# Lathe-tending arm

**Who and why**
- Machine shops that run their own lathes and pay for their own repairs. Operators now load ring blanks by hand, all shift.
- The product is a six-axis jointed arm on its own stand, with gripping tool. It is mid-priced: cost matters, but so does downtime.
- 400 a year.

**What it must do**
- Carry 6 kg at the tool flange, gripper included, centred up to 100 mm beyond the flange.
- Reach 1,410 mm from its upright axis to the wrist centre, and at least 1,250 mm at the lathe's spindle height of 1,000 mm.
- Turn 150° to either side, and swing 90° at full reach and load within 1 s.
- Repeat within ±0.1 mm.
- Exchange a finished ring for a blank in one visit to the chuck. Rings are 57 mm outside and weigh up to 0.5 kg.

**Limits**
- 200 kg in all.
- No more than 450 × 450 mm of floor; plugs may overhang behind.
- Coolant mist and chips, two shifts a day.

**Fits with**
- Tool flange to ISO 9409-1-40-4-M6.
- M16 anchors in a concrete floor.
- An existing control cabinet: 200 V servo outputs, 2,500 W in all, and air at 6 bar. Its valves hold their state when power fails.

**Safety and upkeep**
- The arm stays where it is when power fails.
- If control of a large axis fails at full speed, the crash may cost a small spare, never a main structural piece.
- The arm still knows its position after a year without power.
- A fitter can change any motor on the shop floor and set that axis's zero again with hand tools.

# The design

## Loads at full stretch

I call the axes J1 (upright) to J6 (tool). My estimated link masses are 26 kg for the upper arm, 14 for the elbow, 8 for the forearm and 4 for the wrist head, plus the 6 kg load. With the arm level and straight, J2 must hold:

(26×0.23 + 14×0.69 + 8×1.15 + 4×1.28 + 6×1.45) × 9.81 ≈ 379 N m

J1's bearings see 58 kg a further 150 mm out, so links and load give 379 + 85 = 464 N m of tilt.

## Dividing the reach, and lifting the shoulder

The shoulder stands 150 mm forward of J1. The upper arm is 595 mm and the forearm 665 mm to the wrist centre: 1,410 mm together.

With the base straight on the floor, the shoulder would be 360 mm up. At spindle height the wrist would then reach 150 + √(1,260² − 640²) = 1,235 mm, which is too short. A 405 mm pedestal puts the shoulder at 765 mm and the reach there at 1,388 mm.

## Choices that shape the arm

| Question | Chosen | Rejected | Why |
|---|---|---|---|
| Shoulder | Upper arm hung on one side | Fork with two cheeks | The J2 reducer's own bearings take 1,666 N m, so a second cheek and bearing only add machining |
| J1 motor | Beside the axis, through gears | On the axis | Twelve leads, 30.5 mm across in their grommet, need the centre. Outside the 138 mm radius drum they would have to pay out about 820 mm for 340° |
| J5 and J6 motors | In the wrist box | Behind the elbow | Their weight costs J3 only 0.68×(0.545+0.50)×9.81 = 7 N m. The other way needs two nested shafts through J4 |
| Tool | Two grippers, each 45° from J6's axis | One gripper | Half a turn of J6 (0.33 s at full speed) presents the blank. One gripper needs a second trip |

## Torque at each axis

| Axis | Static need, N m | Motor and ratio | Rated / peak, N m | Brake at the joint, N m |
|---|---|---|---|---|
| J1 | none | 750 W, 5 × 32.54 | 310 / 930 | 390 |
| J2 | 379 | 1,500 W, 153 | 412 / 1,029 | 1,224 |
| J3 | 134 | 750 W, 141 | 167 / 412 | 338 |
| J4 | 12 | 150 W, 1.6 × 50 | 27 / 80 | 40 |
| J5 | 12 | 100 W, 80 | 18 / 43 | 26 |
| J6 | 0.5 | 100 W, 50 | 11 / 33 | 16 |

Brake values are motor brake times ratio, without losses. J1 to J3 use cycloidal reducers whose main bearings carry the links; J1's are good for 1,764 N m. J4 to J6 use strain wave units, because weight counts there: a wrist unit is 680 g.

J1 turns about 52 kg m² of links and 5 of rotor and gear. At 930 N m it reaches 140°/s in 0.15 s, so 90° takes 90/140 + 0.15 = 0.79 s.

## Three axes that must survive a runaway

J2 and J3 end on polyurethane buffers, which they touch 2° past their travel. At 2.6 J/cm³, a 45 × 60 buffer (95 cm³) can take 248 J, against an estimated 243 J at J2. A 32 × 32 buffer (25.7 cm³) can take 67 J, against 60 J at J3. Both loads count links, rotor and gravity, with the motor's torque already off. A J2 motor out of control could give three times its rated 4.78 N m. After losses that is 3 × 4.78 × 153 × 0.8 = 1,755 N m at the joint, well over the reducer's 1,029, and would add 1,755 × 20/123 = 285 J over the buffer's 20 mm. Switches near the ends of J1 to J3 must therefore cut the torque and drop the brakes, without the controller, early enough for these to bite before the stops: at J2 gravity alone adds 379 × π/180 = 6.6 J a degree, more than the buffer has in hand. How early has to be worked out, and costs some travel.

J1's wide swing leaves no room for such a stroke. A nose on the turret meets a 25 mm steel pin in a polyurethane sleeve, 1° past the range. The sleeve takes a slow overrun. A full-speed crash bends the pin, which is then driven out from below and changed.

## Getting drive through the wrist

J5's belt turns a reducer in one cheek of the forearm's fork; a 60 × 78 bearing in the other cheek carries the head's far side. J6's belt turns a shaft on J5's axis, and a pair of mitre gears takes the drive round the corner into the head. J5's motion therefore also turns J6, and the controller must cancel this.

## Gripping a 57 mm ring

The fingers close from 60 to 52 mm. The 32 mm piston with its 18 mm rod gives 550 mm² × 0.6 MPa = 330 N. Its 8 mm stroke moves each jaw 4 mm, so the jaws press with about 660 N together before friction. The ring weighs 5 N. A switch on each gripper tells open from gripped.

## What 400 a year asks of the pieces

Patterns for sand castings pay at this volume; die-casting tools for links this size would not. The castings get draft and mostly 3 mm of machining stock, and the links have cored chambers. Flat sheet-metal pieces are laser cut and need no tools.

| Pieces | Material | Process |
|---|---|---|
| Base | Cast iron | Sand cast, milled |
| Turret, upper arm | Ductile iron | Sand cast, milled; turret's J1 seats ground |
| Elbow housing, forearm, wrist head, wrist covers | Aluminium A356 | Sand cast, milled |
| Pedestal | S235 | Cut, welded, top faced afterwards |
| J1 gear and pinion | 16MnCr5 | Turned, hobbed, hardened, ground |
| Cable tube, trunnion | C45 | Turned; trunnion's seats ground |
| Bevel shaft, tool flange | 42CrMo4 | Turned, milled; shaft hardened and ground |
| J4 adapter | Aluminium 7075-T6 | Turned, drilled |
| Front plate, tool plate, gripper block, manifold, fingers | Aluminium 6061-T6 | Milled |
| Brackets, plates, stay | S235 | Cut, bent where needed |
| Hatch | Aluminium 5052-H32 | Laser cut |
| Cable sleeve | Acetal | Turned |
| Gaskets | NBR | Cut from sheet |
| Battery board | FR4 | Etched, fitted with its sockets |

Iron stops at the elbow. The upper arm takes the J2 stop: 23 kN at 123 mm is 2.8 kN m, at most about 57 MPa on the roughly 50 cm³ section modulus of its 103 mm waist. Cast aluminium would bear that too, but iron is over twice as stiff, and any bend here is magnified at the tool. Beyond the elbow, every kilogram loads both J2 and J3, so the links are aluminium.

Motors, reducers, bearings, seals, belts, mitre gears, grippers and connectors are bought.

## Leads and hoses that twist

- **J1:** the leads lie in a loose 0.9 m spiral in the base, so ±170° twists them by 190° a metre.
- **J2:** a 25 mm conduit crosses in a 550 mm loop and runs on inside the upper arm.
- **J4:** the four wrist leads pass its hollow reducer in a plastic sleeve and coil inside the forearm. They unplug under the elbow's entry window.
- **Air:** the hoses rise from the floor outside J1, pass through the upper arm and run outside the forearm, with a self-retracting coil at the wrist. A stay keeps its pull off the fittings.

## Building it and opening it again

1. Anchor the pedestal.
2. Join base, J1 reducer and turret on the bench, then set them on two locating pins and bolt down.
3. Add the J1 and J2 drives, upper arm, elbow and J3 motor. A dowel clocks the upper arm at J2 and at J3 before the screws there are tightened.
4. Hang the J4 belt on its motor's pulley through the open nose. The big pulley has no flanges and slides into the belt with its reducer.
5. Add forearm, head, wrist drives, harness and tool.

Each axis is zeroed by a 6 mm pin through two holes or a 3 mm key in two slots. The battery board has two sockets, so the new pack goes in before the old one comes out.

## Check against the brief

| Target | Verdict |
|---|---|
| 6 kg | To be tested. On estimated masses J2 is the tight axis: 379 of 412 N m, and the harness, not counted, could use up the rest. Links and harness must be weighed, and the upper arm lightened if they come to more |
| 1,410 mm; 1,250 mm at spindle height | Met: 1,410 and 1,388 mm |
| ±150° | Not met yet. The joint turns ±170°, but the air hoses cross it outside the base and need slack for the whole swing: at least 720 mm for 300° round the drum. Slack there would catch on the connectors, so the hoses must go up through J1's centre, where the leads pack into 20.6 mm of a 32 mm bore. Their way in through the base, and how they twist beside the leads, has to be worked out |
| 90° within 1 s | Met by calculation: 90/140 + 57 × 2.44 / 700 = 0.84 s at 700 N m, which takes 700 × 2.44 / 0.8 ≈ 2,140 W of the cabinet's 2,500. Peak torque would give 0.79 s, but take 2,840 W |
| ±0.1 mm | To be tested. Encoders sit on the motors, so belt and gear play is not measured |
| One visit; 57 mm rings | Met: one gripper takes the ring, the other brings the blank; both open to 60 mm |
| 200 kg | Not shown yet: 181 kg on estimate, without the parts still missing from the model. The finished arm has to go on the scales |
| 450 mm square | Met: 380 mm at the foot, about 430 mm deep with the connector box behind |
| Tool flange, anchors, 6 bar air | Met: four M6 on a 40 mm circle, with a 25 mm recess and a 6 mm pin hole; four 18 mm holes for M16; grippers for 6 bar. The motors are 200 V types |
| 2,500 W | To be tested. The motors' ratings add up to 3,350 W, so the cycle must not load them all at once |
| Mist and chips, two shifts | Not met yet, and to be tested. Covers and most joints are sealed. J5's reducer has no lip seal of its own toward the fork's gap, which is only 1 mm there, so a greased rubber X-ring, let into the head's side, runs on the reducer's housing. The conduit's end on the turret would be open round its leads, so it is to be packed 20 mm deep with sealing compound that stays soft. But chips can collect in the upper arm's open hubs. Both need covers, whose shape round the conduit and the hoses has to be worked out. So has the life of reducers, belts and moving leads at two shifts |
| Holds without power | Met: every brake exceeds its static load |
| Crash costs a small spare | Not met yet. J1 sacrifices its pin. J2's buffer has only 2 % in hand, and none of the stops is sized for a motor that keeps driving. J2's stop also throws 2.8 kN m on J1's bearings, rated for 1,764 N m: their limit for a single shock must be checked with the maker |
| A year without power | Met by calculation: 5.2 Ah / 0.3 mA ≈ 2 years, before self-discharge |
| Motor change and zeroing | Provided for and to be tried. The brake leaves with the motor, so at J2 and J3 the arm must be propped first, at the elbow or the wrist. Two adjustable floor props with straps are to come with it, since a dead motor can leave the arm at any angle, and an upright arm can fall either way. With extension tubes they reach from 0.14 m, under the lowest elbow, to 2 m. Under the elbow J2's load is 379 / 0.595 = 637 N with the arm level and straight; each prop is rated for 1,500 N. But with the upper arm at 80° and the forearm level it would be (245 × cos 80° + 134) / (0.595 × cos 80°) ≈ 1,710 N. For J2's motor a prop therefore goes under the elbow or the wrist, whichever stands farther out on the side to which the arm would fall, and bears at most 245 / 0.595 = 412 N there. For J3's motor it always goes under the wrist. At J4 and J5 the tool could swing down with up to 12 N m, so it must be strapped first |
| Price | Not costed; castings and bought units must be priced before release |

Two more trade-offs remain. This tool limits J5 to ±120°, and to 105° while the hose stay faces the forearm. The J4 belt rings the wrist leads, so they must be unplugged to change it.

The model that follows doesn't yet have the switches that cut the torque of J1 to J3, the air hoses' way through J1, the covers on the upper arm's hubs, the conduit's sealing compound or the floor props. Its release waits for them, for the prices, checks and tests in the table, and for trials of the props, the stops of J1 to J3, J1's full swing and the closed-up arm in coolant.

design.py (build123d, millimetres) builds the pieces and their assembly, and ends with product, the parts list, where each made piece names the folder of its shop programs. Its other words: bodies: what moves as one, the first standing still; joins: how the copies of a body hold; joints: a tree, each at 0 in the pose drawn; loops: pins that close a linkage; couples: gears, screws, belts and cables; cables: drawn only; order: each copy with the way it comes from, and how far; show: about six seconds of the product at work; stands: false if it is held, hung or bolted down; mounted: what a wall, door or bench holds; along: threaded on before the wire is fixed; part_of: the larger machine; yearly: how many are made in a year; spec: the ratings, loads, sizes and flows of such a product; drives: what moves each axis; tools: tool points with their payload; unit: two parts of one bought reducer or screw; tolerances: datums, sizes and fits that matter, by piece. Part 1 of 6:

FILE: design.py
"""Six-axis machine tending arm, 6 kg and 1,410 mm, on its pedestal, with a double three-jaw gripper.

Links beyond the turret share one convention: x along the link, z along its pitch axis toward the
side on which the upper arm hangs, z = 0 in the middle plane of the robot.
"""

import math
from bisect import bisect
from functools import cache
from itertools import accumulate
from typing import NamedTuple

from build123d import *


# ---------------------------------------------------------------- kinds of feature

UP, DOWN = 1, -1  # the side of its plane from which a feature is cut
ON_FLOOR = (Align.CENTER, Align.CENTER, Align.MIN)
PITCH = {3: 0.5, 4: 0.7, 5: 0.8, 6: 1.0, 8: 1.25, 10: 1.5, 12: 1.75, 16: 2.0}  # ISO coarse threads
CLEAR = {3: 3.4, 4: 4.5, 5: 5.5, 6: 6.6, 8: 9, 10: 11, 12: 13.5, 16: 18}  # clearance holes
SINK = {3: 6, 4: 8, 5: 10, 6: 11, 10: 17.5, 12: 20}  # counterbores
CAP_HEAD = {3: (5.5, 2.5), 4: (7, 3), 5: (8.5, 4), 6: (10, 5), 8: (13, 6), 10: (16, 8), 12: (18, 10)}  # ISO 4762: head, key
POINT = math.tan(math.radians(20))  # a 140 degree drill's point, per mm of radius
LEAD_IN = 0.5  # chamfer at the mouth of each seat
STOCK = 3  # machining stock on castings
SLIP = 0.04  # what a spigot is under its bore
TIGHT, SNUG = 0.025, 0.005  # what a ground seat is over a large bearing's bore, and a bore under a small bearing's outside
FLOAT = 0.3  # room along the axis behind a bearing's floating ring
GASKET, GASKET_SET = 1, 0.8  # flat gaskets: free, and screwed down
MASTER_PIN, MASTER_KEY = 6, 3  # each axis is mastered by a pin through two holes, or a key in two slots, across its joint


class Holes(NamedTuple):
    """Like holes in one face. kind: through, blind, tapped, tapped through or reamed."""

    plane: Plane
    side: int
    spots: list
    d: float
    depth: float
    kind: str = "through"
    sink: tuple = (0, 0)  # counterbore: diameter, depth
    fine: float = 0  # pitch of a fine thread
    lead: float = 0  # chamfer at the mouth

    @property
    def pitch(self):
        return self.fine or PITCH[self.d]

    @property
    def core(self):
        return round(self.d - self.pitch, 1)

    @property
    def drilled(self):
        return self.depth + {"tapped": 2 * self.pitch if "tapped" in self.kind else 0, "reamed": 1}.get(self.kind, 0)


class Seat(NamedTuple):
    """A stepped bore: (diameter, depth from the face) for each step, widest first."""

    plane: Plane
    side: int
    steps: list
    spot: tuple = (0, 0)


class Flat(NamedTuple):
    """A machined face: all that stands over it within size (a diameter, or length, width and corner) is cut away."""

    plane: Plane
    side: int
    size: tuple
    spot: tuple = (0, 0)
    over: float = 12


class FaceGroove(NamedTuple):
    """The groove in a face for an O-ring of that bore and cord, which it squeezes by a fifth."""

    plane: Plane
    side: int
    d: float
    cord: float

    @property
    def width(self):
        return 1.5 * self.cord

    @property
    def depth(self):
        return 0.8 * self.cord


def polar(radius, angle):
    return radius * math.cos(math.radians(angle)), radius * math.sin(math.radians(angle))


def circle(pcd, count, start=0):
    return [polar(pcd / 2, start + k * 360 / count) for k in range(count)]


def corners(dx, dy, centre=(0, 0)):
    return [(centre[0] + i * dx / 2, centre[1] + j * dy / 2) for i, j in ((1, 1), (-1, 1), (-1, -1), (1, -1))]


def at_x(x):
    return Plane.YZ.offset(x)


def at_y(y):
    return Plane.XZ.offset(-y)


def at_z(z):
    return Plane.XY.offset(z)


def mouth(feature, spot):
    """Where a feature starts; z points out of the metal."""
    return feature.plane.location * Pos(*spot) * Rot(0 if feature.side == UP else 180, 0, 0)


def turned(*outline, corner=()):
    """A body of revolution about z from (radius, height) points; corner: (index, radius) of those that are rounded."""
    with BuildPart() as part:
        with BuildSketch(Plane.XZ) as half:
            Polygon(*outline, align=None)
            for index, radius in corner:
                fillet(half.vertices().sort_by_distance(outline[index])[0], radius)
        revolve(axis=Axis.Z)
    return part.part


def drafted(outline, *levels):
    """A prism with draft: outline(inset) is its section at each (height, inset)."""
    with BuildPart() as part:
        loft([Pos(0, 0, z) * outline(inset) for z, inset in levels], ruled=True)
    return part.part


def panel(length, width, corner, centre=(0, 0)):
    """A rounded rectangle, as an outline for drafted()."""

    def outline(inset):
        with BuildSketch() as sketch:
            with Locations(centre):
                RectangleRounded(length - 2 * inset, width - 2 * inset, max(corner - inset, 1))
        return sketch.sketch

    return outline


def drill(*patterns):
    for holes in patterns:
        r, (sink, sunk) = holes.d / 2, holes.sink
        top = [(0, 6), (sink / 2, 6), (sink / 2, -sunk), (r, -sunk)] if sink else [(0, 0.5), (r, 0.5)]
        if holes.lead:
            top = [(0, 0.5), (r + holes.lead + 0.5, 0.5), (r, -holes.lead)]
        if holes.kind == "tapped":
            core = holes.core / 2
            foot = [(r, -holes.depth), (core, -holes.depth), (core, -holes.drilled), (0, -holes.drilled - core * POINT)]
        elif holes.kind in ("blind", "reamed"):
            foot = [(r, -holes.drilled), (0, -holes.drilled - r * POINT)]
        else:
            foot = [(r, -holes.depth - 0.5), (0, -holes.depth - 0.5)]
        with Locations(*(mouth(holes, spot) for spot in holes.spots)):
            add(turned(*top, *foot), mode=Mode.SUBTRACT)


def bore(*seats):
    for seat in seats:
        outline, z = [(0, 1), (seat.steps[0][0] / 2 + LEAD_IN, 1)], 0
        for d, depth in seat.steps:
            outline += [(d / 2 + LEAD_IN, z), (d / 2, z - LEAD_IN), (d / 2, -depth)]
            z = -depth
        with Locations(mouth(seat, seat.spot)):
            add(turned(*dict.fromkeys(outline), (0, z)), mode=Mode.SUBTRACT)


def face_off(*flats):
    for flat in flats:
        with BuildSketch(Plane(mouth(flat, flat.spot))) as area:
            RectangleRounded(*flat.size) if len(flat.size) > 1 else Circle(flat.size[0] / 2)
        extrude(area.sketch, amount=flat.over, mode=Mode.SUBTRACT)


def groove_faces(*grooves):
    for groove in grooves:
        middle = (groove.d + groove.cord) / 2
        with BuildSketch(Plane(mouth(groove, (0, 0)))) as ring:
            Circle(middle + groove.width / 2)
            Circle(middle - groove.width / 2, mode=Mode.SUBTRACT)
        extrude(ring.sketch, amount=-groove.depth, mode=Mode.SUBTRACT)


def master_slot(plane, side, spot, length, depth):
    """A slot for the mastering key, along x of the plane of its floor."""
    return Flat(plane, side, (length, MASTER_KEY, MASTER_KEY / 2 - 0.01), spot, depth + 1)


def rod(d, z0, z1, spot=(0, 0), mode=Mode.ADD):
    with Locations((*spot, min(z0, z1))):
        Cylinder(d / 2, abs(z1 - z0), align=ON_FLOOR, mode=mode)


def socket(key, z, depth):
    """The hexagon for a key, sunk into a face at z."""
    with BuildSketch(at_z(z)) as hexagon:
        RegularPolygon(key / 2, 6, major_radius=False)
    extrude(hexagon.sketch, amount=-depth, mode=Mode.SUBTRACT)


def section(x, y0, y1, z0, z1, n, slope):
    """The outline across x: y0 to y1 wide at z = 0, z0 to z1 high. n: 2 an ellipse, 6 nearly square. Both halves lean in by slope."""
    y, half, edges = (y0 + y1) / 2, (y1 - y0) / 2, []
    for high in (z1, z0):
        lean = slope * abs(high)
        turns = [k * math.pi / 400 for k in range(401)]
        rise = [abs(math.sin(t)) ** (2 / n) if 0 < k < 400 else 0 for k, t in enumerate(turns)]
        fine = [Vector(x, y + (half - lean * r) * math.copysign(abs(math.cos(t)) ** (2 / n), math.cos(t)), high * r) for t, r in zip(turns, rise)]
        run = [0, *accumulate((b - a).length for a, b in zip(fine, fine[1:]))]
        spots = [(bisect(run, s := run[-1] * k / 12) - 1, s) for k in range(1, 12)]
        points = [fine[0], *(fine[i] + (fine[i + 1] - fine[i]) * ((s - run[i]) / (run[i + 1] - run[i])) for i, s in spots), fine[-1]]
        ways = [Vector(0, -lean, way * high).normalized() * (run[-1] / 12) for way in (1, -1)]
        edges.append(Edge.make_spline(points, ways, parameters=list(range(13)), scale=False))
    return Wire(edges)


def flowing(rows, wall=0, draft=1.2):
    """A smooth solid along x through rows (x, y0, y1, z0, z1, n); with wall, the room inside it."""
    slope = math.tan(math.radians(draft))
    return Solid.make_loft([section(x, y0 + wall, y1 - wall, z0 + wall, z1 - wall, n, slope) for x, y0, y1, z0, z1, n in rows])


# ---------------------------------------------------------------- skeleton and pose

PEDESTAL_HEIGHT = 405
SHOULDER_FORWARD, SHOULDER_HEIGHT = 150, 360  # J2 from J1, and over the foot of the base
UPPER_ARM_LENGTH = 595  # J2 to J3
FOREARM_LENGTH = 665  # J3 to J5
FLANGE_X = 92  # J5 to the tool flange
POSE = {"J1": 9.5, "J2": 61, "J3": -97.8, "J4": -50.5, "J5": -64.5, "J6": 0}  # as drawn; J2 from level, J3 and J5 from straight
TRAVEL = {"J1": (-170, 170), "J2": (-65, 175), "J3": (-150, 25), "J4": (-210, 210), "J5": (-130, 130), "J6": (-360, 360)}
TOOL_ROLL = -62

J2_PLANE = Plane((SHOULDER_FORWARD, 0, SHOULDER_HEIGHT), x_dir=(1, 0, 0), z_dir=(0, -1, 0))  # in the turret
ALONG_X = Plane.YZ.location  # lays a round piece's z along a link's x
FLIP = Rot(180, 0, 0)

BASE = Pos(0, 0, PEDESTAL_HEIGHT)
TURRET = BASE * Rot(0, 0, POSE["J1"])
SHOULDER = TURRET * J2_PLANE.location
UPPER = SHOULDER * Rot(0, 0, POSE["J2"])
ELBOW = UPPER * Pos(UPPER_ARM_LENGTH, 0, 0) * Rot(0, 0, POSE["J3"])
ROLL = ELBOW * Rot(POSE["J4"], 0, 0)
WRIST = ROLL * Pos(FOREARM_LENGTH, 0, 0)
HEAD = WRIST * Rot(0, 0, POSE["J5"])
TOOL = HEAD * Pos(FLANGE_X, 0, 0) * ALONG_X * Rot(0, 0, TOOL_ROLL)


# ---------------------------------------------------------------- bought units


class Servo(NamedTuple):
    """An AC servo motor with brake and encoder. The flange's face is z = 0, the shaft points to +z."""

    name: str
    square: float
    flange: float
    length: float
    pilot: float
    pcd: float
    screw: int
    shaft: float
    shaft_length: float
    rotor: float  # diameter over the magnets
    grams: int
    sockets: tuple  # (across, from the flange) of the power and the encoder socket on the +x side; none: both at the back


SERVO_1500 = Servo("AC servo motor 1500 W 200 V, 4.78 N m, 5000 rpm, with 24 V brake 8 N m and 17-bit absolute encoder", 100, 10, 186, 95, 115, 8, 19, 35, 52, 5900, ((-10, 118), (24, 168)))
SERVO_750 = Servo("AC servo motor 750 W 200 V, 2.39 N m, 5000 rpm, with 24 V brake 2.4 N m and 17-bit absolute encoder", 80, 8, 165, 70, 90, 6, 19, 35, 42, 3400, ((0, 66), (0, 150)))
SERVO_150 = Servo("AC servo motor 150 W 200 V, 0.48 N m, 6000 rpm, with 24 V brake 0.5 N m and 17-bit absolute encoder", 40, 5, 104, 30, 46, 4, 8, 25, 21, 800, ())
SERVO_100 = Servo("AC servo motor 100 W 200 V, 0.32 N m, 6000 rpm, with 24 V brake 0.32 N m and 17-bit absolute encoder", 40, 5, 96, 30, 46, 4, 8, 25, 19, 680, ())
SERVO_PILOT = 2.5  # height of the pilot
WINDING, BRAKE, ENCODER, CAP = (0.13, 0.52), (0.6, 0.76), (0.86, 0.95), 0.8  # where each lies, as shares of the length
KEY_WIDTH, KEY_TOP, KEY_LENGTH = 6, 12, 24  # DIN 6885 key in the 19 mm shaft; its top from the axis
SHAFT_FLAT = 3.5  # the flat of each 8 mm shaft, from the axis
CHIP_ROOM, CHIP_ROOM_D = 4, 25.2  # the groove at the end of a blind bore, into which its keyway runs out
DRAW_SCREW, DRAW_DEPTH = 5, 14  # thread in the end of the 19 mm shaft
DRAW_RING = (5.2, 9, 1)  # DIN 7603 ring under the draw screw: keeps the grease out of the keyway
POWER_SOCKET, ENCODER_SOCKET = (23, 14), (12, 9)  # thread, length
SMALL_POWER_SOCKET, SMALL_ENCODER_SOCKET = (12, 9), (8, 6)
SOCKET_BASE = 5


def servo_sockets(m):
    """The seats of the power and the encoder plug."""
    if not m.sockets:
        return [Pos(x, 0, -m.length) * Rot(0, 180, 0) for x in (8, -9)]
    return [Pos(m.square / 2 + SOCKET_BASE, y, -z) * Rot(0, 90, 0) for y, z in m.sockets]


def servo_threads(m):
    return (POWER_SOCKET, ENCODER_SOCKET) if m.sockets else (SMALL_POWER_SOCKET, SMALL_ENCODER_SOCKET)


@cache
def make_servo_housing(m):
    room = 0.84 * m.square
    with BuildPart() as housing:
        with BuildSketch() as flange:
            Rectangle(m.square, m.square)
            chamfer(flange.vertices(), 0.06 * m.square)
        extrude(amount=-m.flange)
        with BuildSketch(at_z(-m.flange)) as frame:  # the corners are fluted for the screws
            Rectangle(m.square, m.square)
            with Locations(*circle(m.pcd + 0.1 * m.square, 4, 45)):
                Circle(0.14 * m.square, mode=Mode.SUBTRACT)
            Circle(m.pcd / 2 + 0.03 * m.square, mode=Mode.INTERSECT)
        extrude(amount=m.flange - CAP * m.length)
        with BuildSketch(at_z(-CAP * m.length)) as cap:
            Rectangle(0.96 * m.square, 0.96 * m.square)
            chamfer(cap.vertices(), 0.26 * m.square)
        extrude(amount=(CAP - 1) * m.length)
        chamfer(housing.faces().sort_by(Axis.Z)[0].edges(), 0.025 * m.square)
        rod(m.pilot - SLIP, 0, SERVO_PILOT)
        chamfer(housing.faces().sort_by(Axis.Z)[-1].edges(), LEAD_IN)
        for seat, (thread, length) in zip(servo_sockets(m), servo_threads(m)):
            with Locations(seat):
                Cylinder(thread / 2, length, align=ON_FLOOR)
                if m.sockets:
                    Box(thread + 10, thread + 10, SOCKET_BASE + 3, align=(Align.CENTER, Align.CENTER, Align.MAX))
        for front, back in (WINDING, BRAKE, ENCODER):
            rod(room, -front * m.length, -back * m.length, mode=Mode.SUBTRACT)
        rod(m.shaft + 0.1, SERVO_PILOT, -ENCODER[1] * m.length, mode=Mode.SUBTRACT)
        drill(Holes(Plane.XY, UP, circle(m.pcd, 4, 45), CLEAR[m.screw] if m.sockets else m.screw, m.flange))
    return housing.part


@cache
def make_servo_stator(m):
    front, back = (-share * m.length for share in WINDING)
    with BuildPart() as stator:
        rod(0.84 * m.square, front, back)
        rod(m.rotor + 1, front, back, mode=Mode.SUBTRACT)
    return stator.part


@cache
def make_servo_rotor(m):
    with BuildPart() as rotor:
        rod(m.shaft, m.shaft_length, 1 - ENCODER[1] * m.length)
        chamfer(rotor.faces().sort_by(Axis.Z)[-1].edges(), LEAD_IN)
        rod(m.rotor, -WINDING[0] * m.length - 0.3, -WINDING[1] * m.length + 0.3)
        if m.sockets:
            with Locations((KEY_TOP / 2, 0, m.shaft_length - CHIP_ROOM - 1 - KEY_LENGTH)):
                Box(KEY_TOP, KEY_WIDTH, KEY_LENGTH, align=ON_FLOOR)
            rod(DRAW_SCREW, m.shaft_length, m.shaft_length - DRAW_DEPTH, mode=Mode.SUBTRACT)
        else:
            with Locations((SHAFT_FLAT + 2, 0, SERVO_PILOT + 1)):
                Box(4, m.shaft, m.shaft_length, align=ON_FLOOR, mode=Mode.SUBTRACT)
    return rotor.part


@cache
def make_servo_brake(m):
    front, back = (-share * m.length for share in BRAKE)
    r, inner, coil = 0.42 * m.square, m.shaft / 2 + 0.3, front - 0.3 * (front - back)
    with BuildPart() as brake:  # armature plate in front of the magnet
        add(turned((inner, front), (r, front), (r, coil + 1), (0.8 * r, coil + 1), (0.8 * r, coil), (r, coil), (r, back), (inner, back)))
    return brake.part


@cache
def make_servo_encoder(m):
    front, back = (-share * m.length for share in ENCODER)
    with BuildPart() as encoder:  # read head on its board
        rod(0.6 * m.square, front, back + 1.6)
        rod(0.84 * m.square, back + 1.6, back)
        rod(m.shaft + 0.6, front, back, mode=Mode.SUBTRACT)
    return encoder.part


PLUG_SHELL, PLUG_TAIL = 0.62, 1.6  # radius of a plug's shell and length of an angled one's tail, per mm of thread


@cache
def make_plug(thread, depth, length, angled=False):
    """A keyed circular plug with its coupling nut, which bears on z = 0."""
    nut, shell, tail = 0.72 * thread, PLUG_SHELL * thread, 0.46 * thread
    with BuildPart() as plug:
        add(turned((thread / 2, 0), (nut, 0), (nut, depth + 3), (shell, depth + 4), (shell, 0.7 * length), (shell if angled else tail, 0.74 * length), (tail, length), (0, length), (0, depth + 0.5), (thread / 2, depth + 0.5)))
        if angled:
            with Locations(Pos(0, 0, length - shell) * Rot(-90, 0, 0)):
                Cylinder(tail, PLUG_TAIL * thread, align=ON_FLOOR)
    return plug.part


class Cycloid(NamedTuple):
    """A cycloidal reducer with its own main bearings. The case's flange seats on z = 0, the output looks to +z."""

    name: str
    flange_d: float
    flange: float
    pilot: float
    pilot_length: float
    nose: float  # the case ends here, in front
    case_pcd: float
    case_screw: int
    output_z: float
    output_d: float
    output_pcd: float
    output_screw: int
    ratio: int
    grams: int


J2_UNIT = Cycloid("cycloidal reducer size 40, 153 to 1, 412 N m, with main bearings for 1666 N m", 190, 24, 160, 28, 35, 175, 8, 44, 105, 80, 12, 153, 9300)
J3_UNIT = Cycloid("cycloidal reducer size 20, 141 to 1, 167 N m, with main bearings for 882 N m", 145, 18, 116, 28, 18, 131, 6, 28, 80, 58, 10, 141, 4700)
CASE_SCREWS, OUTPUT_SCREWS, OUTPUT_PILOT = 16, 6, 4  # counts, and how far an output enters the arm
DOWEL, DOWEL_LENGTH = 8, 20  # clocks each output
GEAR_HUB, PINION_D = 30, 20  # input gears
O_RING, GROOVE_WIDTH, GROOVE_DEPTH, GROOVE_Z = 2, 2.7, 1.6, 4  # on each reducer's pilot
# Grease goes in on each motor's side, passes cranks, pins and main bearings, and leaves by a port in the carrier's face, within an O-ring
GREASE_WAY, PORT_RING = 6, 12
GREASE_WAY_ANGLE = 90  # at J2 and J3 it runs midway between two of the output's threads
PORT_RECESS = PORT_RING + 2 * O_RING


def output_spots(unit):
    return circle(unit.output_pcd, OUTPUT_SCREWS)


def dowel_spot(unit):
    return [polar(unit.output_pcd / 2, 30)]


def o_ring_groove(pilot, z):
    with BuildPart() as groove:
        rod(pilot + 2, z - GROOVE_WIDTH / 2, z + GROOVE_WIDTH / 2)
        rod(pilot - 2 * GROOVE_DEPTH, z - GROOVE_WIDTH, z + GROOVE_WIDTH, mode=Mode.SUBTRACT)
    return groove.part


def grease_way(place, depth, reach):
    """From a port in a carrier's face to the room between the main bearings."""
    with Locations(place):
        Cylinder(GREASE_WAY / 2, depth + GREASE_WAY, align=(Align.CENTER, Align.CENTER, Align.MAX), mode=Mode.SUBTRACT)
    with Locations(place * Pos(0, 0, -depth) * Rot(0, 90, 0)):
        Cylinder(GREASE_WAY / 2 - 0.5, reach, align=ON_FLOOR, mode=Mode.SUBTRACT)


def case_holes(unit):
    sink = (SINK[unit.case_screw], unit.case_screw + 0.5) if unit.nose == unit.flange else (0, 0)
    return Holes(at_z(unit.flange), UP, circle(unit.case_pcd, CASE_SCREWS), CLEAR[unit.case_screw], unit.flange, sink=sink)


@cache
def make_cycloid_case(unit):
    pilot, inner = (unit.pilot - SLIP) / 2, 0.4 * unit.pilot
    with BuildPart() as case:
        rod(unit.flange_d, 0, unit.flange)
        chamfer(case.edges(), 0.8)
        add(turned((0, -unit.pilot_length), (pilot - 1, -unit.pilot_length), (pilot, 1 - unit.pilot_length), (pilot, 0), (pilot - 1, unit.nose), (0, unit.nose)))
        rod(2 * inner, -unit.pilot_length, unit.nose, mode=Mode.SUBTRACT)
        add(o_ring_groove(unit.pilot, -GROOVE_Z), mode=Mode.SUBTRACT)
        drill(case_holes(unit))
    return case.part


@cache
def make_cycloid_output(unit):
    r, spigot, back = 0.4 * unit.pilot - 0.05, (unit.output_d - SLIP) / 2, -unit.pilot_length - 0.2
    with BuildPart() as output:  # carrier, with the discs and cranks inside it
        add(turned((PINION_D / 2 + 0.3, back - 4), (r + 4, back - 4), (r + 4, back), (r, back), (r, unit.nose + 0.2), (r + 4, unit.nose + 0.2), (r + 4, unit.nose + 2), (spigot, unit.nose + 2), (spigot, unit.output_z - LEAD_IN), (spigot - LEAD_IN, unit.output_z), (0, unit.output_z), (0, 0), (PINION_D / 2 + 0.3, 0)))
        rod(GEAR_HUB + 2, back - 4, back + 6, mode=Mode.SUBTRACT)
        for spot in output_spots(unit):
            rod(unit.output_screw, unit.output_z, unit.output_z - 2 * unit.output_screw, spot, Mode.SUBTRACT)
        rod(DOWEL, unit.output_z, unit.output_z - DOWEL_LENGTH / 2, dowel_spot(unit)[0], Mode.SUBTRACT)
        grease_way(Pos(0, 0, unit.output_z) * Rot(0, 0, GREASE_WAY_ANGLE), unit.output_z - unit.nose / 2, r + 1)
    return output.part


HUB_START, HUB_END, DRAW_SEAT = 3, 39, 47  # of an input gear, from the motor's flange


def keyed_bore(m):
    """The room for a motor's shaft and key in an input gear."""
    with BuildPart() as room:
        rod(m.shaft, 0, m.shaft_length)
        with Locations(((KEY_TOP + 0.3) / 2, 0, 0)):
            Box(KEY_TOP + 0.3, KEY_WIDTH, m.shaft_length - CHIP_ROOM, align=ON_FLOOR)
        rod(CHIP_ROOM_D, m.shaft_length - CHIP_ROOM, m.shaft_length)
    return room.part


@cache
def make_input_gear(m, end):
    """The reducer's input gear, in the motor's coordinates; its teeth are not drawn."""
    with BuildPart() as gear:
        add(turned((0, HUB_START), (GEAR_HUB / 2, HUB_START), (GEAR_HUB / 2, HUB_END - 3), (GEAR_HUB / 2 - 1.4, HUB_END), (PINION_D / 2, HUB_END), (PINION_D / 2, end - 1), (PINION_D / 2 - 1, end), (0, end)))
        add(keyed_bore(m), mode=Mode.SUBTRACT)
        drill(Holes(at_z(end), UP, [(0, 0)], CLEAR[DRAW_SCREW], end, sink=(SINK[DRAW_SCREW], end - DRAW_SEAT)))
    return gear.part


# J1's hollow cycloidal reducer: the case's flange seats up against z = 0, the carrier stands below
J1_NAME = "hollow cycloidal reducer size 50, 32.54 to 1, 490 N m, with main bearings for 1764 N m"
J1_RATIO = 32.54
J1_FLANGE_D, J1_FLANGE, J1_PILOT, J1_PILOT_HEIGHT, J1_CASE_BORE = 222, 22, 182, 8, 150
J1_DROP, J1_SPIGOT, J1_SPIGOT_LENGTH = 64, 93, 5  # the carrier's face under the flange, and its spigot
J1_CASE_SPOTS, J1_CARRIER_SPOTS, J1_TUBE_SPOTS = circle(204, 8, 22.5), circle(135, 9), circle(60, 4, 45)
J1_INPUT_D, J1_INPUT_BORE, J1_INPUT_FLANGE, J1_INPUT_TOP, J1_GEAR_SPOTS = 60, 43, 90, 14, circle(76, 6)
J1_CASE_HOLES = Holes(at_z(-J1_FLANGE), DOWN, J1_CASE_SPOTS, CLEAR[10], J1_FLANGE)
J1_PORT_R, J1_PORT_ANGLE = 67.5, 100


@cache
def make_j1_case():
    r, pilot, inner, low = J1_FLANGE_D / 2, (J1_PILOT - SLIP) / 2, J1_CASE_BORE / 2, 6 - J1_DROP
    with BuildPart() as case:
        add(turned((inner, low), (pilot, low), (pilot, -J1_FLANGE), (r, -J1_FLANGE), (r, 0), (pilot, 0), (pilot, J1_PILOT_HEIGHT - 1), (pilot - 1, J1_PILOT_HEIGHT), (inner + 5, J1_PILOT_HEIGHT), (inner + 5, 2), (inner, 2)))
        add(o_ring_groove(J1_PILOT, GROOVE_Z), mode=Mode.SUBTRACT)
        drill(J1_CASE_HOLES)
    return case.part


@cache
def make_j1_carrier():
    r, spigot, low, rim = J1_CASE_BORE / 2 - 0.05, (J1_SPIGOT - SLIP) / 2, -J1_DROP - J1_SPIGOT_LENGTH, J1_PILOT / 2 - 3
    with BuildPart() as carrier:
        add(turned((TUBE_D / 2, low), (spigot - 1, low), (spigot, low + 1), (spigot, -J1_DROP), (rim, -J1_DROP), (rim, 5.8 - J1_DROP), (r, 5.8 - J1_DROP), (r, 2.2), (r + 4, 2.2), (r + 4, 6), (TUBE_D / 2, 6)))
        rod(J1_INPUT_D + 0.1, -25.2, 6, mode=Mode.SUBTRACT)
        for spot in J1_CARRIER_SPOTS:
            rod(10, -J1_DROP, 20 - J1_DROP, spot, Mode.SUBTRACT)
        for spot in J1_TUBE_SPOTS:
            rod(4, low, low + 10, spot, Mode.SUBTRACT)
        grease_way(Rot(0, 0, J1_PORT_ANGLE) * Pos(J1_PORT_R, 0, -J1_DROP) * FLIP, 16, r + 1 - J1_PORT_R)
    return carrier.part


@cache
def make_j1_input():
    r, flange, inner = J1_INPUT_D / 2, (J1_INPUT_FLANGE - SLIP) / 2, J1_INPUT_BORE / 2
    with BuildPart() as sleeve:
        add(turned((inner, -25), (r, -25), (r, 6.3), (flange, 6.3), (flange, J1_INPUT_TOP - LEAD_IN), (flange - LEAD_IN, J1_INPUT_TOP), (inner, J1_INPUT_TOP)))
        for spot in J1_GEAR_SPOTS:
            rod(5, 6, J1_INPUT_TOP, spot, Mode.SUBTRACT)
    return sleeve.part


class StrainWave(NamedTuple):
    """A strain wave unit with its crossed roller bearing. Its flange lies on z = 0, the output looks to +z."""

    flange_d: float
    flange: float
    pcd: float
    screw: int
    front_d: float
    back_d: float
    back: float  # length of the body behind the flange
    output_z: float
    output_d: float
    proud: float  # of the output, over the housing
    output_circles: tuple  # (circle, count, first angle, thread)
    input_d: float
    input_length: float  # behind the flange
    bore: float
    grams: int


J4_UNIT = StrainWave(115, 9, 102, 4, 90, 90, 27.5, 21, 76, 3, ((57, 12, 0, 4),), 42, 33.5, 29, 2100)
WRIST_UNIT = StrainWave(80, 7, 72, 3, 62, 50, 4, 29, 50, 5, ((26, 6, 0, 4), (39, 8, 22.5, 3)), 8, 34, 0, 680)
UNIT_SCREWS, UNIT_THREAD = 12, 9  # screws in each flange; depth of the output's threads
J4_INPUT_SPOTS, OUTPUT_RECESS = circle(35.5, 6), 16
INPUT_SHOULDER, INPUT_SHOULDER_D = 10, 11  # of a wrist unit's shaft, behind the flange
WRIST_DOWEL, WRIST_DOWEL_SUNK, WRIST_DOWEL_SPOT = (5, 10), 6, (-19.5, 0)  # in the pin hole of a wrist unit's output


def unit_spots(unit):
    return circle(unit.pcd, UNIT_SCREWS, 15)


def unit_output_spots(unit, which=0):
    return circle(*unit.output_circles[which][:3])


@cache
def make_strain_wave_housing(unit):
    front, back, top = (unit.front_d - SLIP) / 2, (unit.back_d - SLIP) / 2, unit.output_z - unit.proud
    with BuildPart() as housing:
        add(turned((0, -unit.back), (back - 0.8, -unit.back), (back, 0.8 - unit.back), (back, 0), (unit.flange_d / 2, 0), (unit.flange_d / 2, unit.flange), (front, unit.flange), (front, top - 0.8), (front - 0.8, top), (0, top)))
        rod(unit.output_d + 0.1, 2, top, mode=Mode.SUBTRACT)
        rod((unit.bore + 6 if unit.bore else unit.input_d) + 0.1, -unit.back, top, mode=Mode.SUBTRACT)
        if unit.bore:
            add(o_ring_groove(unit.back_d, -GROOVE_Z), mode=Mode.SUBTRACT)
        drill(Holes(at_z(unit.flange), UP, unit_spots(unit), CLEAR[unit.screw], unit.flange))
    return housing.part


@cache
def make_strain_wave_output(unit):
    with BuildPart() as output:
        rod(unit.output_d - SLIP, 2.3, unit.output_z)
        chamfer(output.edges().filter_by(GeomType.CIRCLE), LEAD_IN)
        if unit.bore:
            rod(unit.bore + 6.6, 0, unit.output_z, mode=Mode.SUBTRACT)
        else:
            rod(0.8 * unit.output_d + 0.6, 0, 12.3, mode=Mode.SUBTRACT)
            rod(OUTPUT_RECESS, unit.output_z - 4, unit.output_z, mode=Mode.SUBTRACT)
            rod(WRIST_DOWEL[0], unit.output_z - WRIST_DOWEL_SUNK, unit.output_z, WRIST_DOWEL_SPOT, Mode.SUBTRACT)
        for which, (*_, thread) in enumerate(unit.output_circles):
            for spot in unit_output_spots(unit, which):
                rod(thread, unit.output_z - UNIT_THREAD, unit.output_z, spot, Mode.SUBTRACT)
    return output.part


@cache
def make_strain_wave_input(unit):
    with BuildPart() as shaft:
        if unit.bore:
            rod(unit.input_d - SLIP, -unit.input_length, -unit.back - 0.3)
            rod(unit.bore + 6, -unit.back - 0.3, unit.output_z - 1)
            rod(unit.bore, -unit.input_length, unit.output_z, mode=Mode.SUBTRACT)
            for spot in J4_INPUT_SPOTS:
                rod(3, -unit.input_length, 5.5 - unit.input_length, spot, Mode.SUBTRACT)
        else:
            rod(unit.input_d, -unit.input_length, 2.3)
            chamfer(shaft.faces().sort_by(Axis.Z)[0].edges(), LEAD_IN)
            rod(0.8 * unit.output_d, 2.3, 12)  # wave generator
            rod(INPUT_SHOULDER_D, -INPUT_SHOULDER, -unit.back - 0.3)
            with Locations((SHAFT_FLAT + 2, 0, -unit.input_length)):
                Box(4, unit.input_d, unit.input_length - INPUT_SHOULDER - 1, align=ON_FLOOR, mode=Mode.SUBTRACT)
    return shaft.part


# Toothed belts and pulleys, HTD 3M
BELT_PITCH, BELT_WIDTH, BELT_BACK, BELT_LAND = 3, 9, 0.8, 0.38
BELT_TOOTH = [(0.35, 1.1), (0.75, 0.7), (0.95, 0)]  # half a tooth: along the belt, depth under the land
SMALL_TEETH, BIG_TEETH = 30, 48
PULLEY_FACE, PULLEY_RIM, PULLEY_HUB_D, PULLEY_HUB = 10.3, 1.2, 20, 7.5
PULLEY_MIDDLE = PULLEY_HUB + PULLEY_RIM + PULLEY_FACE / 2  # the belt's middle, from the hub's end
PULLEY_LENGTH = PULLEY_HUB + PULLEY_FACE + 2 * PULLEY_RIM
PULLEY_GAP = 3  # from the J4 motor's face to its pulley
PULLEY_SPACER, GEAR_SHIM = (8.2, 12, 4), (8.1, 14, 1)  # bore, outside, thickness
J4_BELT, J5_BELT, J6_BELT = 67, 110, 140  # teeth
SET_SCREW, SET_LENGTH, SET_SEATS = 4, 5, ((0, SHAFT_FLAT), (90, 4))  # two to a hub, one on the flat and one on the round: angle, and tip from the axis


def pitch_radius(teeth):
    return teeth * BELT_PITCH / (2 * math.pi)


def centre_distance(belt, first, second):
    r1, r2 = pitch_radius(first), pitch_radius(second)
    free = belt * BELT_PITCH - math.pi * (r1 + r2)
    return (free + math.sqrt(free**2 - 8 * (r1 - r2) ** 2)) / 4


def pulley_teeth(teeth, z, length):
    r = pitch_radius(teeth) - BELT_LAND
    with BuildPart() as rim:
        with BuildSketch(at_z(z)):
            Circle(r)
            with PolarLocations(r - 0.3, teeth):
                Circle(1, mode=Mode.SUBTRACT)
        extrude(amount=length)
    return rim.part


def set_screw_axes(z):
    return [Pos(0, 0, z) * Rot(0, 0, angle) * Rot(0, 90, 0) for angle, _ in SET_SEATS]


def set_screw_holes(z):
    with Locations(*set_screw_axes(z)):
        Cylinder(SET_SCREW / 2, PULLEY_HUB_D, align=ON_FLOOR, mode=Mode.SUBTRACT)


@cache
def make_small_pulley():
    with BuildPart() as pulley:
        rod(PULLEY_HUB_D, 0, PULLEY_HUB)
        add(pulley_teeth(SMALL_TEETH, PULLEY_HUB + PULLEY_RIM, PULLEY_FACE))
        for low in (PULLEY_HUB, PULLEY_LENGTH - PULLEY_RIM):
            rod(2 * (pitch_radius(SMALL_TEETH) - BELT_LAND) + 4, low, low + PULLEY_RIM)
        rod(8, 0, 30, mode=Mode.SUBTRACT)
        set_screw_holes(PULLEY_HUB / 2)
    return pulley.part


BIG_PULLEY_LENGTH, BIG_PULLEY_MIDDLE = PULLEY_FACE + 2 * PULLEY_RIM, PULLEY_RIM + PULLEY_FACE / 2
BIG_PULLEY_HOLES = Holes(Plane.XY, DOWN, J4_INPUT_SPOTS, CLEAR[3], BIG_PULLEY_LENGTH, sink=(5.8, 1.5))


@cache
def make_big_pulley():
    """It has no flanges, and slides endwise into its belt; the small pulley guides the belt."""
    r = pitch_radius(BIG_TEETH) - BELT_LAND
    with BuildPart() as pulley:
        add(pulley_teeth(BIG_TEETH, 0, BIG_PULLEY_LENGTH))
        add(turned((r - 1, 0), (r + 1, 0), (r + 1, 2)), mode=Mode.SUBTRACT)
        rod(J4_UNIT.input_d + 5, BIG_PULLEY_LENGTH, BIG_PULLEY_LENGTH + 2)
        rod(J4_UNIT.input_d, BIG_PULLEY_LENGTH, BIG_PULLEY_LENGTH + 2, mode=Mode.SUBTRACT)
        rod(J4_UNIT.bore, 0, BIG_PULLEY_LENGTH, mode=Mode.SUBTRACT)
        drill(BIG_PULLEY_HOLES)
    return pulley.part


@cache
def make_belt(teeth, first, second):
    """The first pulley turns about the origin, the second lies along x."""
    r1, r2, c = pitch_radius(first), pitch_radius(second), centre_distance(teeth, first, second)
    a = math.asin((r1 - r2) / c)
    run, wrap = c * math.cos(a), r2 * (math.pi - 2 * a)

    def along(s, out):  # s along the pitch line, clockwise from the top of the first pulley
        if s < run:
            return (r1 + out) * math.sin(a) + s * math.cos(a), (r1 + out) * math.cos(a) - s * math.sin(a)
        if s < run + wrap:
            t = math.pi / 2 - a - (s - run) / r2
            return c + (r2 + out) * math.cos(t), (r2 + out) * math.sin(t)
        if s < 2 * run + wrap:
            s -= run + wrap
            return c + (r2 + out) * math.sin(a) - s * math.cos(a), -(r2 + out) * math.cos(a) - s * math.sin(a)
        t = a - math.pi / 2 - (s - 2 * run - wrap) / r1
        return (r1 + out) * math.cos(t), (r1 + out) * math.sin(t)

    tooth = [(-u, depth) for u, depth in BELT_TOOTH[::-1]] + BELT_TOOTH
    top1, top2 = along(0, BELT_BACK), along(run, BELT_BACK)
    with BuildPart() as belt:
        with BuildSketch():
            with BuildLine():
                Line(top1, top2)
                ThreePointArc(top2, (c + r2 + BELT_BACK, 0), (top2[0], -top2[1]))
                Line((top2[0], -top2[1]), (top1[0], -top1[1]))
                ThreePointArc((top1[0], -top1[1]), (-r1 - BELT_BACK, 0), top1)
            make_face()
            Polygon(*[along((k + 0.5) * BELT_PITCH + u, -BELT_LAND - depth) for k in range(teeth) for u, depth in tooth][::-1], align=None, mode=Mode.SUBTRACT)
        extrude(amount=BELT_WIDTH / 2, both=True)
    return belt.part


# Gear teeth
MODULE, PRESSURE_ANGLE, BACKLASH = 1.25, 20, 0.08
MITRE_TEETH, MITRE_FACE, MITRE_BACK, MITRE_SCREW_Z = 24, 6, 28, 23  # the last two from the cones' apex


def half_tooth(teeth, radius):
    """Half the angle that an involute tooth takes up at a radius, in radians."""
    pitch, alpha = MODULE * teeth / 2, math.radians(PRESSURE_ANGLE)
    there = math.acos(min(pitch * math.cos(alpha) / radius, 1))
    return (math.pi * MODULE / 2 - BACKLASH) / (2 * pitch) + math.tan(alpha) - alpha - math.tan(there) + there


def spur_outline(teeth):
    """An involute gear with a tooth on +x."""
    pitch = MODULE * teeth / 2
    root, tip = pitch - 1.25 * MODULE, pitch + MODULE
    start = max(root, pitch * math.cos(math.radians(PRESSURE_ANGLE)))

    def flank(k, side, radius):
        return polar(radius, k * 360 / teeth + side * math.degrees(half_tooth(teeth, radius)))

    with BuildSketch() as gear:
        edges = []
        for k in range(teeth):
            for side in (-1, 1):
                edges.append(Edge.make_three_point_arc(*(flank(k, side, r) for r in (start, (start + tip) / 2, tip))))
                if start > root:
                    edges.append(Edge.make_line(flank(k, side, root), flank(k, side, start)))
            edges += [Edge.make_line(flank(k, -1, tip), flank(k, 1, tip)), Edge.make_line(flank(k, 1, root), flank(k + 1, -1, root))]
        add(Face(Wire(edges)))
    return gear.sketch


@cache
def make_mitre_gear():
    """The cones' apex is the origin; a gap lies on +x."""
    r, s = MODULE * MITRE_TEETH / 2, math.sqrt(0.5)
    cone, equivalent = r / s, MITRE_TEETH / s
    toe = 1 - MITRE_FACE / cone

    def heel(height, scale=1):  # on the back cone, over the pitch line
        return (r + height * s) * scale, (r - height * s) * scale

    def gap(scale):
        heights = [MODULE * h for h in (-1.2, -0.5, 0, 0.5, 1.15)]
        flank = [(h, (math.pi / equivalent - half_tooth(equivalent, cone + h)) * (cone + h)) for h in heights]
        points = [(h, -w) for h, w in flank] + flank[::-1]
        return Face(Wire.make_polygon([(heel(h - w * w / (2 * cone), scale)[0], w * scale, heel(h - w * w / (2 * cone), scale)[1]) for h, w in points]))

    with BuildPart() as gear:
        low = heel(-2.5 * MODULE)
        add(turned((4, heel(-1.5 * MODULE, toe)[1]), heel(-1.5 * MODULE, toe), heel(MODULE, toe), heel(MODULE), low, (PULLEY_HUB_D / 2, low[1]), (PULLEY_HUB_D / 2, MITRE_BACK), (4, MITRE_BACK)))
        with PolarLocations(0, MITRE_TEETH):
            add(Solid.make_loft([gap(toe - 0.05).outer_wire(), gap(1.05).outer_wire()], ruled=True), mode=Mode.SUBTRACT)
        set_screw_holes(MITRE_SCREW_Z)
    return gear.part


# Bearings and seals: bore, outside, width
GEAR_BEARING, CHEEK_BEARING, SHAFT_BEARING = (50, 65, 7), (60, 78, 10), (8, 19, 6)
MOTOR_SEAL, TUBE_SEAL, J4_SEAL, SHAFT_SEAL, FLANGE_SEAL = (30, 47, 7), (40, 52, 7), (100, 120, 8), (8, 16, 7), (50, 68, 8)


@cache
def make_bearing_ring(size, outer):
    d, outside, width = size
    parting = d + 0.32 * (outside - d)
    with BuildPart() as ring:
        rod(outside if outer else parting, 0, width)
        rod(parting + 0.1 if outer else d, 0, width, mode=Mode.SUBTRACT)
        chamfer(ring.edges().filter_by(GeomType.CIRCLE).group_by(SortBy.RADIUS)[-1 if outer else 0], 0.3)
    return ring.part


@cache
def make_lip_seal(size):
    """The air side lies on z = 0."""
    d, outside, w = size
    r, h = d / 2, (outside - d) / 2
    ring = [(0.93, 0), (1, 0.1), (1, 0.9), (0.93, 1), (0.76, 1), (0.72, 0.95), (0.72, 0.28)]
    lip = [(0.3, 0.28), (0.25, 0.42), (0.36, 0.6), (0.36, 0.88), (0.23, 0.95), (0, 0.72), (0.2, 0.28), (0.22, 0)]
    with BuildPart() as seal:
        add(turned(*[(r + a * h, b * w) for a, b in ring], *[(r + a * w, b * w) for a, b in lip]))
    return seal.part


# V-ring V-250L, between the base's rim and the turret's disc
V_RING_SEAT, V_RING_WIDTH, V_RING_DEPTH, V_RING_PRESS = 248, 7, 6.5, 0.3


@cache
def make_v_ring():
    """Its back lies on z = 0."""
    r, lip = V_RING_SEAT / 2 - V_RING_PRESS, V_RING_WIDTH + V_RING_PRESS
    section = [(0, 0), (V_RING_DEPTH, 0), (V_RING_DEPTH, 4.5), (2.5, 4.5), (V_RING_DEPTH, lip - 0.9), (V_RING_DEPTH - 0.3, lip), (0, 5.4)]
    with BuildPart() as ring:
        add(turned(*[(r + out, z) for out, z in section]))
    return ring.part


TUBE_BUSH, BUSH_PROUD, BUSH_OVER = (32, 36, 16), 2, 0.08  # bore, outside, length; what it stands out of the tube, and is over its seat


@cache
def make_tube_bush():
    """The tube's end is z = 0. It is slimmer than the tube's lead-in, and passes the seal's lip untouched."""
    hole, outside, length = TUBE_BUSH
    with BuildPart() as bush:
        rod(outside + BUSH_OVER, BUSH_PROUD - length, BUSH_PROUD)
        chamfer(bush.edges().filter_by(GeomType.CIRCLE), LEAD_IN)
        Hole(hole / 2)
        fillet(bush.edges().filter_by(GeomType.CIRCLE).group_by(SortBy.RADIUS)[0], 1)
    return bush.part


@cache
def make_o_ring(d, cord=O_RING):
    with BuildPart() as ring:
        Torus((d + cord) / 2, cord / 2)
    return ring.part


@cache
def make_cap_screw(d, length, washer=0):
    """washer: the thickness of a captive one, whose underside is then z = 0."""
    head, key = CAP_HEAD[d]
    tip, end, top = min(0.12 * d, 0.6), washer - length, washer + d
    with BuildPart() as screw:
        add(turned((0, end), (d / 2 - tip, end), (d / 2, end + tip), (d / 2, washer), (head / 2, washer), (head / 2, top - 0.1 * d), (head / 2 - 0.1 * d, top), (0, top)))
        socket(key, top, 0.55 * d)
        if washer:
            rod(head + 2, 0, washer)
    return screw.part


@cache
def make_button_screw(d, length):
    """ISO 7380."""
    r, high, tip = 0.95 * d, 0.55 * d, 0.12 * d
    with BuildPart() as screw:
        with BuildSketch(Plane.XZ):
            with BuildLine():
                Polyline((0.41 * r, high), (0, high), (0, -length), (d / 2 - tip, -length), (d / 2, tip - length), (d / 2, 0), (r, 0), (r, 0.15 * high))
                ThreePointArc((r, 0.15 * high), (0.91 * r, 0.4 * high), (0.41 * r, high))
            make_face()
        revolve(axis=Axis.Z)
        socket(0.625 * d, high, 0.6 * high)
    return screw.part


@cache
def make_lock_nut():
    """M5, ISO 7040."""
    with BuildPart() as nut:
        with BuildSketch():
            RegularPolygon(4, 6, major_radius=False)
        extrude(amount=4.7)
        rod(7.5, 4.7, 6.2)
        Hole(2.5)
    return nut.part


@cache
def make_hex_bolt(length):
    """M16, ISO 4017."""
    with BuildPart() as bolt:
        with BuildSketch():
            RegularPolygon(12, 6, major_radius=False)
        extrude(amount=10)
        add(turned((0, 0), (14, 0), (14, 8.5), (12, 10), (0, 10)), mode=Mode.INTERSECT)
        add(turned((0, -length), (7.4, -length), (8, 0.6 - length), (8, 0), (0, 0)))
    return bolt.part


WASHER = 3  # M16, ISO 7089
# The earth screw's spring washer is drawn pressed flat, without its split
BOLT_WASHER, EARTH_WASHER, CAPTIVE_WASHER = (17, 30, WASHER), (5.1, 9.2, 1.2), 0.8  # bore, outside, thickness


@cache
def make_ring(hole, outside, thickness):
    with BuildPart() as ring:
        rod(outside, 0, thickness)
        Hole(hole / 2)
    return ring.part


# Crimp ring terminal M5: hole, outside and thickness of the ring; diameter and length of barrel and sleeve
LUG, LUG_NECK, LUG_BARREL, LUG_SLEEVE = (5.3, 9.5, 0.8), 7.3, (4, 4.8), (4.9, 10.5)


@cache
def make_earth_lug():
    (hole, outside, thickness), (d, length) = LUG, LUG_BARREL
    with BuildPart() as lug:
        with BuildSketch():
            Circle(outside / 2)
            Rectangle(LUG_NECK - 0.2, 0.85 * d, align=(Align.MIN, Align.CENTER))
            Circle(hole / 2, mode=Mode.SUBTRACT)
        extrude(amount=thickness)
        with BuildSketch(at_x(LUG_NECK - thickness)):
            with Locations((0, d / 2)):
                Circle(d / 2)
                Circle(d / 2 - thickness, mode=Mode.SUBTRACT)
        extrude(amount=length)
    return lug.part


@cache
def make_lug_sleeve():
    with BuildPart() as sleeve:
        with BuildSketch(at_x(LUG_NECK)):
            with Locations((0, LUG_BARREL[0] / 2)):
                Circle(LUG_SLEEVE[0] / 2)
                Circle(LUG_BARREL[0] / 2 + 0.03, mode=Mode.SUBTRACT)
        extrude(amount=LUG_SLEEVE[1])
        fillet(sleeve.edges().filter_by(GeomType.CIRCLE).group_by(Axis.X)[-1].sort_by(SortBy.RADIUS)[-1], 0.2)
    return sleeve.part


@cache
def make_grub(d, length):
    """A set screw or a grease plug; its top is z = 0."""
    with BuildPart() as screw:
        rod(d, -length, 0)
        chamfer(screw.faces().sort_by(Axis.Z)[0].edges(), min(0.12 * d, 0.6))
        socket(d / 2, 0, 0.4 * length)
    return screw.part


@cache
def make_dowel(d, length):
    with BuildPart() as pin:
        rod(d, 0, length)
        chamfer(pin.edges().filter_by(GeomType.CIRCLE), 0.6 if d <= 10 else d / 10)
    return pin.part


LOCATOR, LOCATOR_SHANK, LOCATOR_LAND = (10, 10), (6, 9), 2.5  # DIN 6321: head, shank, and a diamond's land
LOCATOR_PLAY, LOCATOR_PRESS = 0.01, 0.015  # what the g6 head is under its size, and the n6 shank over


@cache
def make_locator(diamond):
    """Its shoulder lies on z = 0. A diamond bears along y only."""
    (d, height), (shank, length) = LOCATOR, LOCATOR_SHANK
    r = (d - LOCATOR_PLAY) / 2
    with BuildPart() as pin:
        add(turned((0, 0), (r, 0), (r, height - 3), (r - 0.8, height), (0, height)))
        if diamond:
            with BuildSketch():
                Polygon((LOCATOR_LAND / 2, r), (-LOCATOR_LAND / 2, r), (-0.8 * r, 0), (-LOCATOR_LAND / 2, -r), (LOCATOR_LAND / 2, -r), (0.8 * r, 0), align=None)
            extrude(amount=height, mode=Mode.INTERSECT)
        rod(shank + LOCATOR_PRESS, -length, 0)
        chamfer(pin.faces().sort_by(Axis.Z)[0].edges(), LEAD_IN)
    return pin.part


CIRCLIP, CIRCLIP_GROOVE, CIRCLIP_SLOT = 0.8, 7.6, 0.9  # DIN 471 for an 8 mm shaft


@cache
def make_circlip():
    with BuildPart() as clip:
        with BuildSketch():
            with Locations((0, 0.3)):
                Circle(5)
            with Locations((0, -4.6)):
                RectangleRounded(6.6, 4, 1)
            Circle(CIRCLIP_GROOVE / 2, mode=Mode.SUBTRACT)
            Rectangle(1.8, 8, align=(Align.CENTER, Align.MAX), mode=Mode.SUBTRACT)
            with Locations((-2.1, -5.3), (2.1, -5.3)):
                Circle(0.6, mode=Mode.SUBTRACT)
        extrude(amount=CIRCLIP)
    return clip.part


class Buffer(NamedTuple):
    """A polyurethane buffer, bonded to a plate with a stud. It is squeezed endwise, with no metal in its way."""

    d: float
    height: float
    thread: int
    stud: float
    grams: int

    @property
    def stroke(self):
        return self.height / 3

# Hard stops, for the outstretched arm with 6 kg at full speed. Each buffer is squeezed by a third at most, takes 2.6 J a cm3 at 15 MPa,
# and has room to bulge by a ninth of its diameter all round
#   J2: 150 J of the links, 25 of the rotor and 68 of gravity, 243 J in 20 mm of 60; 23 kN at the end, 95 MPa in the iron anvils
#   J3: 37 + 9 + 14 = 60 J in 10 mm of 32; 12 kN at the end, 90 MPa in the aluminium lugs
#   J1: its range leaves no room for such a stroke. The sleeve takes a slow overrun; 156 J of the links and 14 of rotor and gear bend
#       the unhardened pin (780 N m at 300 MPa) by 12.5 degrees of the 15 that its relief allows, with 21 kN; it is then changed.
#       A pin of 450 MPa gives 32 kN, and 220 MPa in the turret's nose
J2_BUFFER, J3_BUFFER, STOP_PAST = Buffer(45, 60, 10, 20, 150), Buffer(32, 32, 6, 10, 45), 2  # they touch 2 degrees past each end of the travel
STOP_PIN, STOP_SLEEVE, LUG_STOCK = (25, 100), (24.5, 32, 20), 1.5
PLUG_D, PLUG_LENGTH = 10, 8  # grease plugs, M10 x 1


@cache
def make_buffer(b):
    """Its plate lies on z = 0."""
    with BuildPart() as buffer:
        rod(b.d, 0, b.height)
        fillet(buffer.faces().sort_by(Axis.Z)[-1].edges(), 1.5)
        rod(b.thread, -b.stud, 0)
        chamfer(buffer.faces().sort_by(Axis.Z)[0].edges(), 0.6)
    return buffer.part


CONDUIT, AIR_LOOM, CLIP_BAND = 25, 12, 2  # outside of the conduit and of the wrapped air hoses
HARNESS_GRIP, LEAD_GRIP = 20, 10  # closed bores of the clips on the twelve bare leads, which pack into 20.6, and on the wrist's four, 10.3


def clip_eye(d):
    """The middle of a P-clip's loop, from its screw; the bundle runs along y."""
    return Vector(-d / 2 - 7.5, 0, d / 2 + CLIP_BAND)


@cache
def make_p_clip(d):
    eye = clip_eye(d)
    with BuildPart() as clip:
        with BuildSketch(Plane.XZ):
            with Locations((eye.X, eye.Z)):
                Circle(d / 2 + CLIP_BAND)
            with Locations((eye.X, 0)):
                Rectangle(6 - eye.X, CLIP_BAND, align=Align.MIN)
            with Locations((eye.X, eye.Z)):
                Circle(d / 2, mode=Mode.SUBTRACT)
        extrude(amount=6, both=True)
        drill(Holes(at_z(CLIP_BAND), UP, [(0, 0)], 5.3, CLIP_BAND))
    return clip.part


class Gland(NamedTuple):
    thread: int
    spanner: float
    leads: tuple  # the least and the most that it clamps
    grams: int


POWER_GLAND, ENCODER_GLAND = Gland(16, 19, (5, 10), 8), Gland(12, 15, (3.5, 7), 4)
GLAND_PITCH, GLAND_THREAD, GLAND_HEIGHT = 1.5, 8, 22


@cache
def make_gland(g, lead):
    """Its seal is closed on a lead of that diameter."""
    r, nut = g.thread / 2, g.spanner / 2
    with BuildPart() as gland:
        with BuildSketch():
            RegularPolygon(nut, 6, major_radius=False)
        extrude(amount=4)
        add(turned((0, -GLAND_THREAD), (r, -GLAND_THREAD), (r, 7), (nut, 7), (nut, 17), (nut - 2.5, GLAND_HEIGHT), (0, GLAND_HEIGHT)))
        Hole(lead / 2)
        rod(g.leads[1], -GLAND_THREAD, GLAND_HEIGHT / 2, mode=Mode.SUBTRACT)
    return gland.part


# The harness passes J1 as three thick leads with nine thin ones round them: diameter, radius, angle
HARNESS = {
    "J1 power": (7, 5.2, 130), "J2 power": (7.5, 5.2, 10), "J3 power": (7, 5.2, 250),
    "J2 encoder": (4.5, 13, 50), "J1 encoder": (4.5, 13, 90), "J3 encoder": (4.5, 13, 10),
    "J4 power": (4.5, 13, 130), "J4 encoder": (4, 13, 170), "J5 power": (4.5, 13, 210),
    "J5 encoder": (4, 13, 250), "J6 power": (4.5, 13, 290), "J6 encoder": (4, 13, 330),
}
IN_CLIP = {  # radius and angle at which the clip in the base packs them
    "J1 power": (6.4, 155), "J2 power": (2.1, 19), "J3 power": (6.4, 269),
    "J2 encoder": (7.7, 46), "J1 encoder": (7.7, 78), "J3 encoder": (7.7, 14),
    "J4 power": (7.7, 111), "J4 encoder": (7.9, 196), "J5 power": (4.4, 212),
    "J5 encoder": (7.9, 228), "J6 power": (7.7, 313), "J6 encoder": (7.9, 344),
}
GROMMET_D, GROMMET_OVER, GROMMET_LENGTH, GROMMET_RIM = 44, 0.6, 12, (50, 2.5)


@cache
def make_harness_grommet():
    """Its rim lies on z = 0; the bore squeezes it on to the leads. It has a slit to each hole, which is left out"""
    with BuildPart() as grommet:
        rod(GROMMET_D + GROMMET_OVER, -GROMMET_LENGTH, 0)
        rod(GROMMET_RIM[0], 0, GROMMET_RIM[1])
        for d, radius, angle in HARNESS.values():
            rod(d, -GROMMET_LENGTH, GROMMET_RIM[1], polar(radius, angle), Mode.SUBTRACT)
    return grommet.part


WRIST_LEADS = ("J5 power", "J5 encoder", "J6 power", "J6 encoder")
IN_SLEEVE = {name: (4, 45 + 90 * k) for k, name in enumerate(WRIST_LEADS)}  # radius and angle at which they pass J4
FOREARM_GROMMET_X, FOREARM_GROMMET_OVER = -222, 2  # from the wrist centre


@cache
def make_forearm_grommet():
    """The forearm's bore squeezes it on to the leads. Its slits are left out"""
    with BuildPart() as grommet:
        rod(FOREARM_TUBE - 2 * FOREARM_WALL + FOREARM_GROMMET_OVER, -GROMMET_LENGTH, 0)
        chamfer(grommet.edges().filter_by(GeomType.CIRCLE), 2)
        for name, spot in IN_SLEEVE.items():
            rod(HARNESS[name][0], -GROMMET_LENGTH, 0, polar(*spot), Mode.SUBTRACT)
    return grommet.part


class LinePlug(NamedTuple):
    """A plug and its socket, latched together. The socket has a shoulder and two barbs, by which it snaps into a sheet."""

    contacts: int
    key: str
    use: str

    @property
    def width(self):
        return 1.25 * self.contacts + 2


# No half fits another's mate: power and encoder differ in size, J5 and J6 in their key
POWER_CONTACTS, ENCODER_CONTACTS = "5 A 250 V, for 3 phases, earth and brake", "gold, for 6 cores and 2 for the screen"
LINE_PLUGS = dict(zip(WRIST_LEADS, (LinePlug(6, "X", POWER_CONTACTS), LinePlug(8, "X", ENCODER_CONTACTS), LinePlug(6, "Y", POWER_CONTACTS), LinePlug(8, "Y", ENCODER_CONTACTS))))
LINE_PLUG_LENGTH, LINE_PLUG_HEIGHT, LINE_PLUG_SHOULDER, LINE_PLUG_BARB = 28, 7, 1, 0.5


@cache
def make_line_plug(p):
    """Its shoulder lies on x = 0."""
    half, side = LINE_PLUG_LENGTH / 2, p.width / 2
    with BuildPart() as pair:
        Box(LINE_PLUG_LENGTH, p.width, LINE_PLUG_HEIGHT)
        Box(half, p.width + 2 * LINE_PLUG_SHOULDER, LINE_PLUG_HEIGHT + 2 * LINE_PLUG_SHOULDER, align=(Align.MAX, Align.CENTER, Align.CENTER))
        with BuildSketch():
            Polygon((SHEET, side + LINE_PLUG_BARB), (SHEET, -side - LINE_PLUG_BARB), (SHEET + 3, -side), (SHEET + 3, side), align=None)
        extrude(amount=2, both=True)
        with Locations((half, (side - 2) * (1 if p.key == "X" else -1), LINE_PLUG_HEIGHT / 2)):  # the key's slot
            Box(half, 1.2, 2, mode=Mode.SUBTRACT)
    return pair.part


AIR_HOSE, FITTING_THREAD, FITTING_HEIGHT = 4, 4, 16.5  # push-in fittings, M5


@cache
def make_air_fitting():
    with BuildPart() as fitting:
        with BuildSketch():
            RegularPolygon(4.5, 6, major_radius=False)
        extrude(amount=4)
        add(turned((0, -FITTING_THREAD), (2.5, -FITTING_THREAD), (2.5, 0), (4.4, 0), (4.4, 14), (3, 14.5), (3, 15.5), (4, 15.5), (4, FITTING_HEIGHT), (0, FITTING_HEIGHT)))
        rod(AIR_HOSE + 0.2, 2, FITTING_HEIGHT, mode=Mode.SUBTRACT)
        Hole(1.25)
    return fitting.part


# Heavy-duty connectors, size 16B: the long way is y, the cable leaves toward -y
CONNECTOR, CONNECTOR_HOLES, CONNECTOR_CUTOUT = (43, 93.5), (32, 103), (35, 82)
CONNECTOR_FLANGE, CONNECTOR_HEIGHT, HOOD_TOP, HOOD_GLAND = 4, 28, 100, (72, 66)
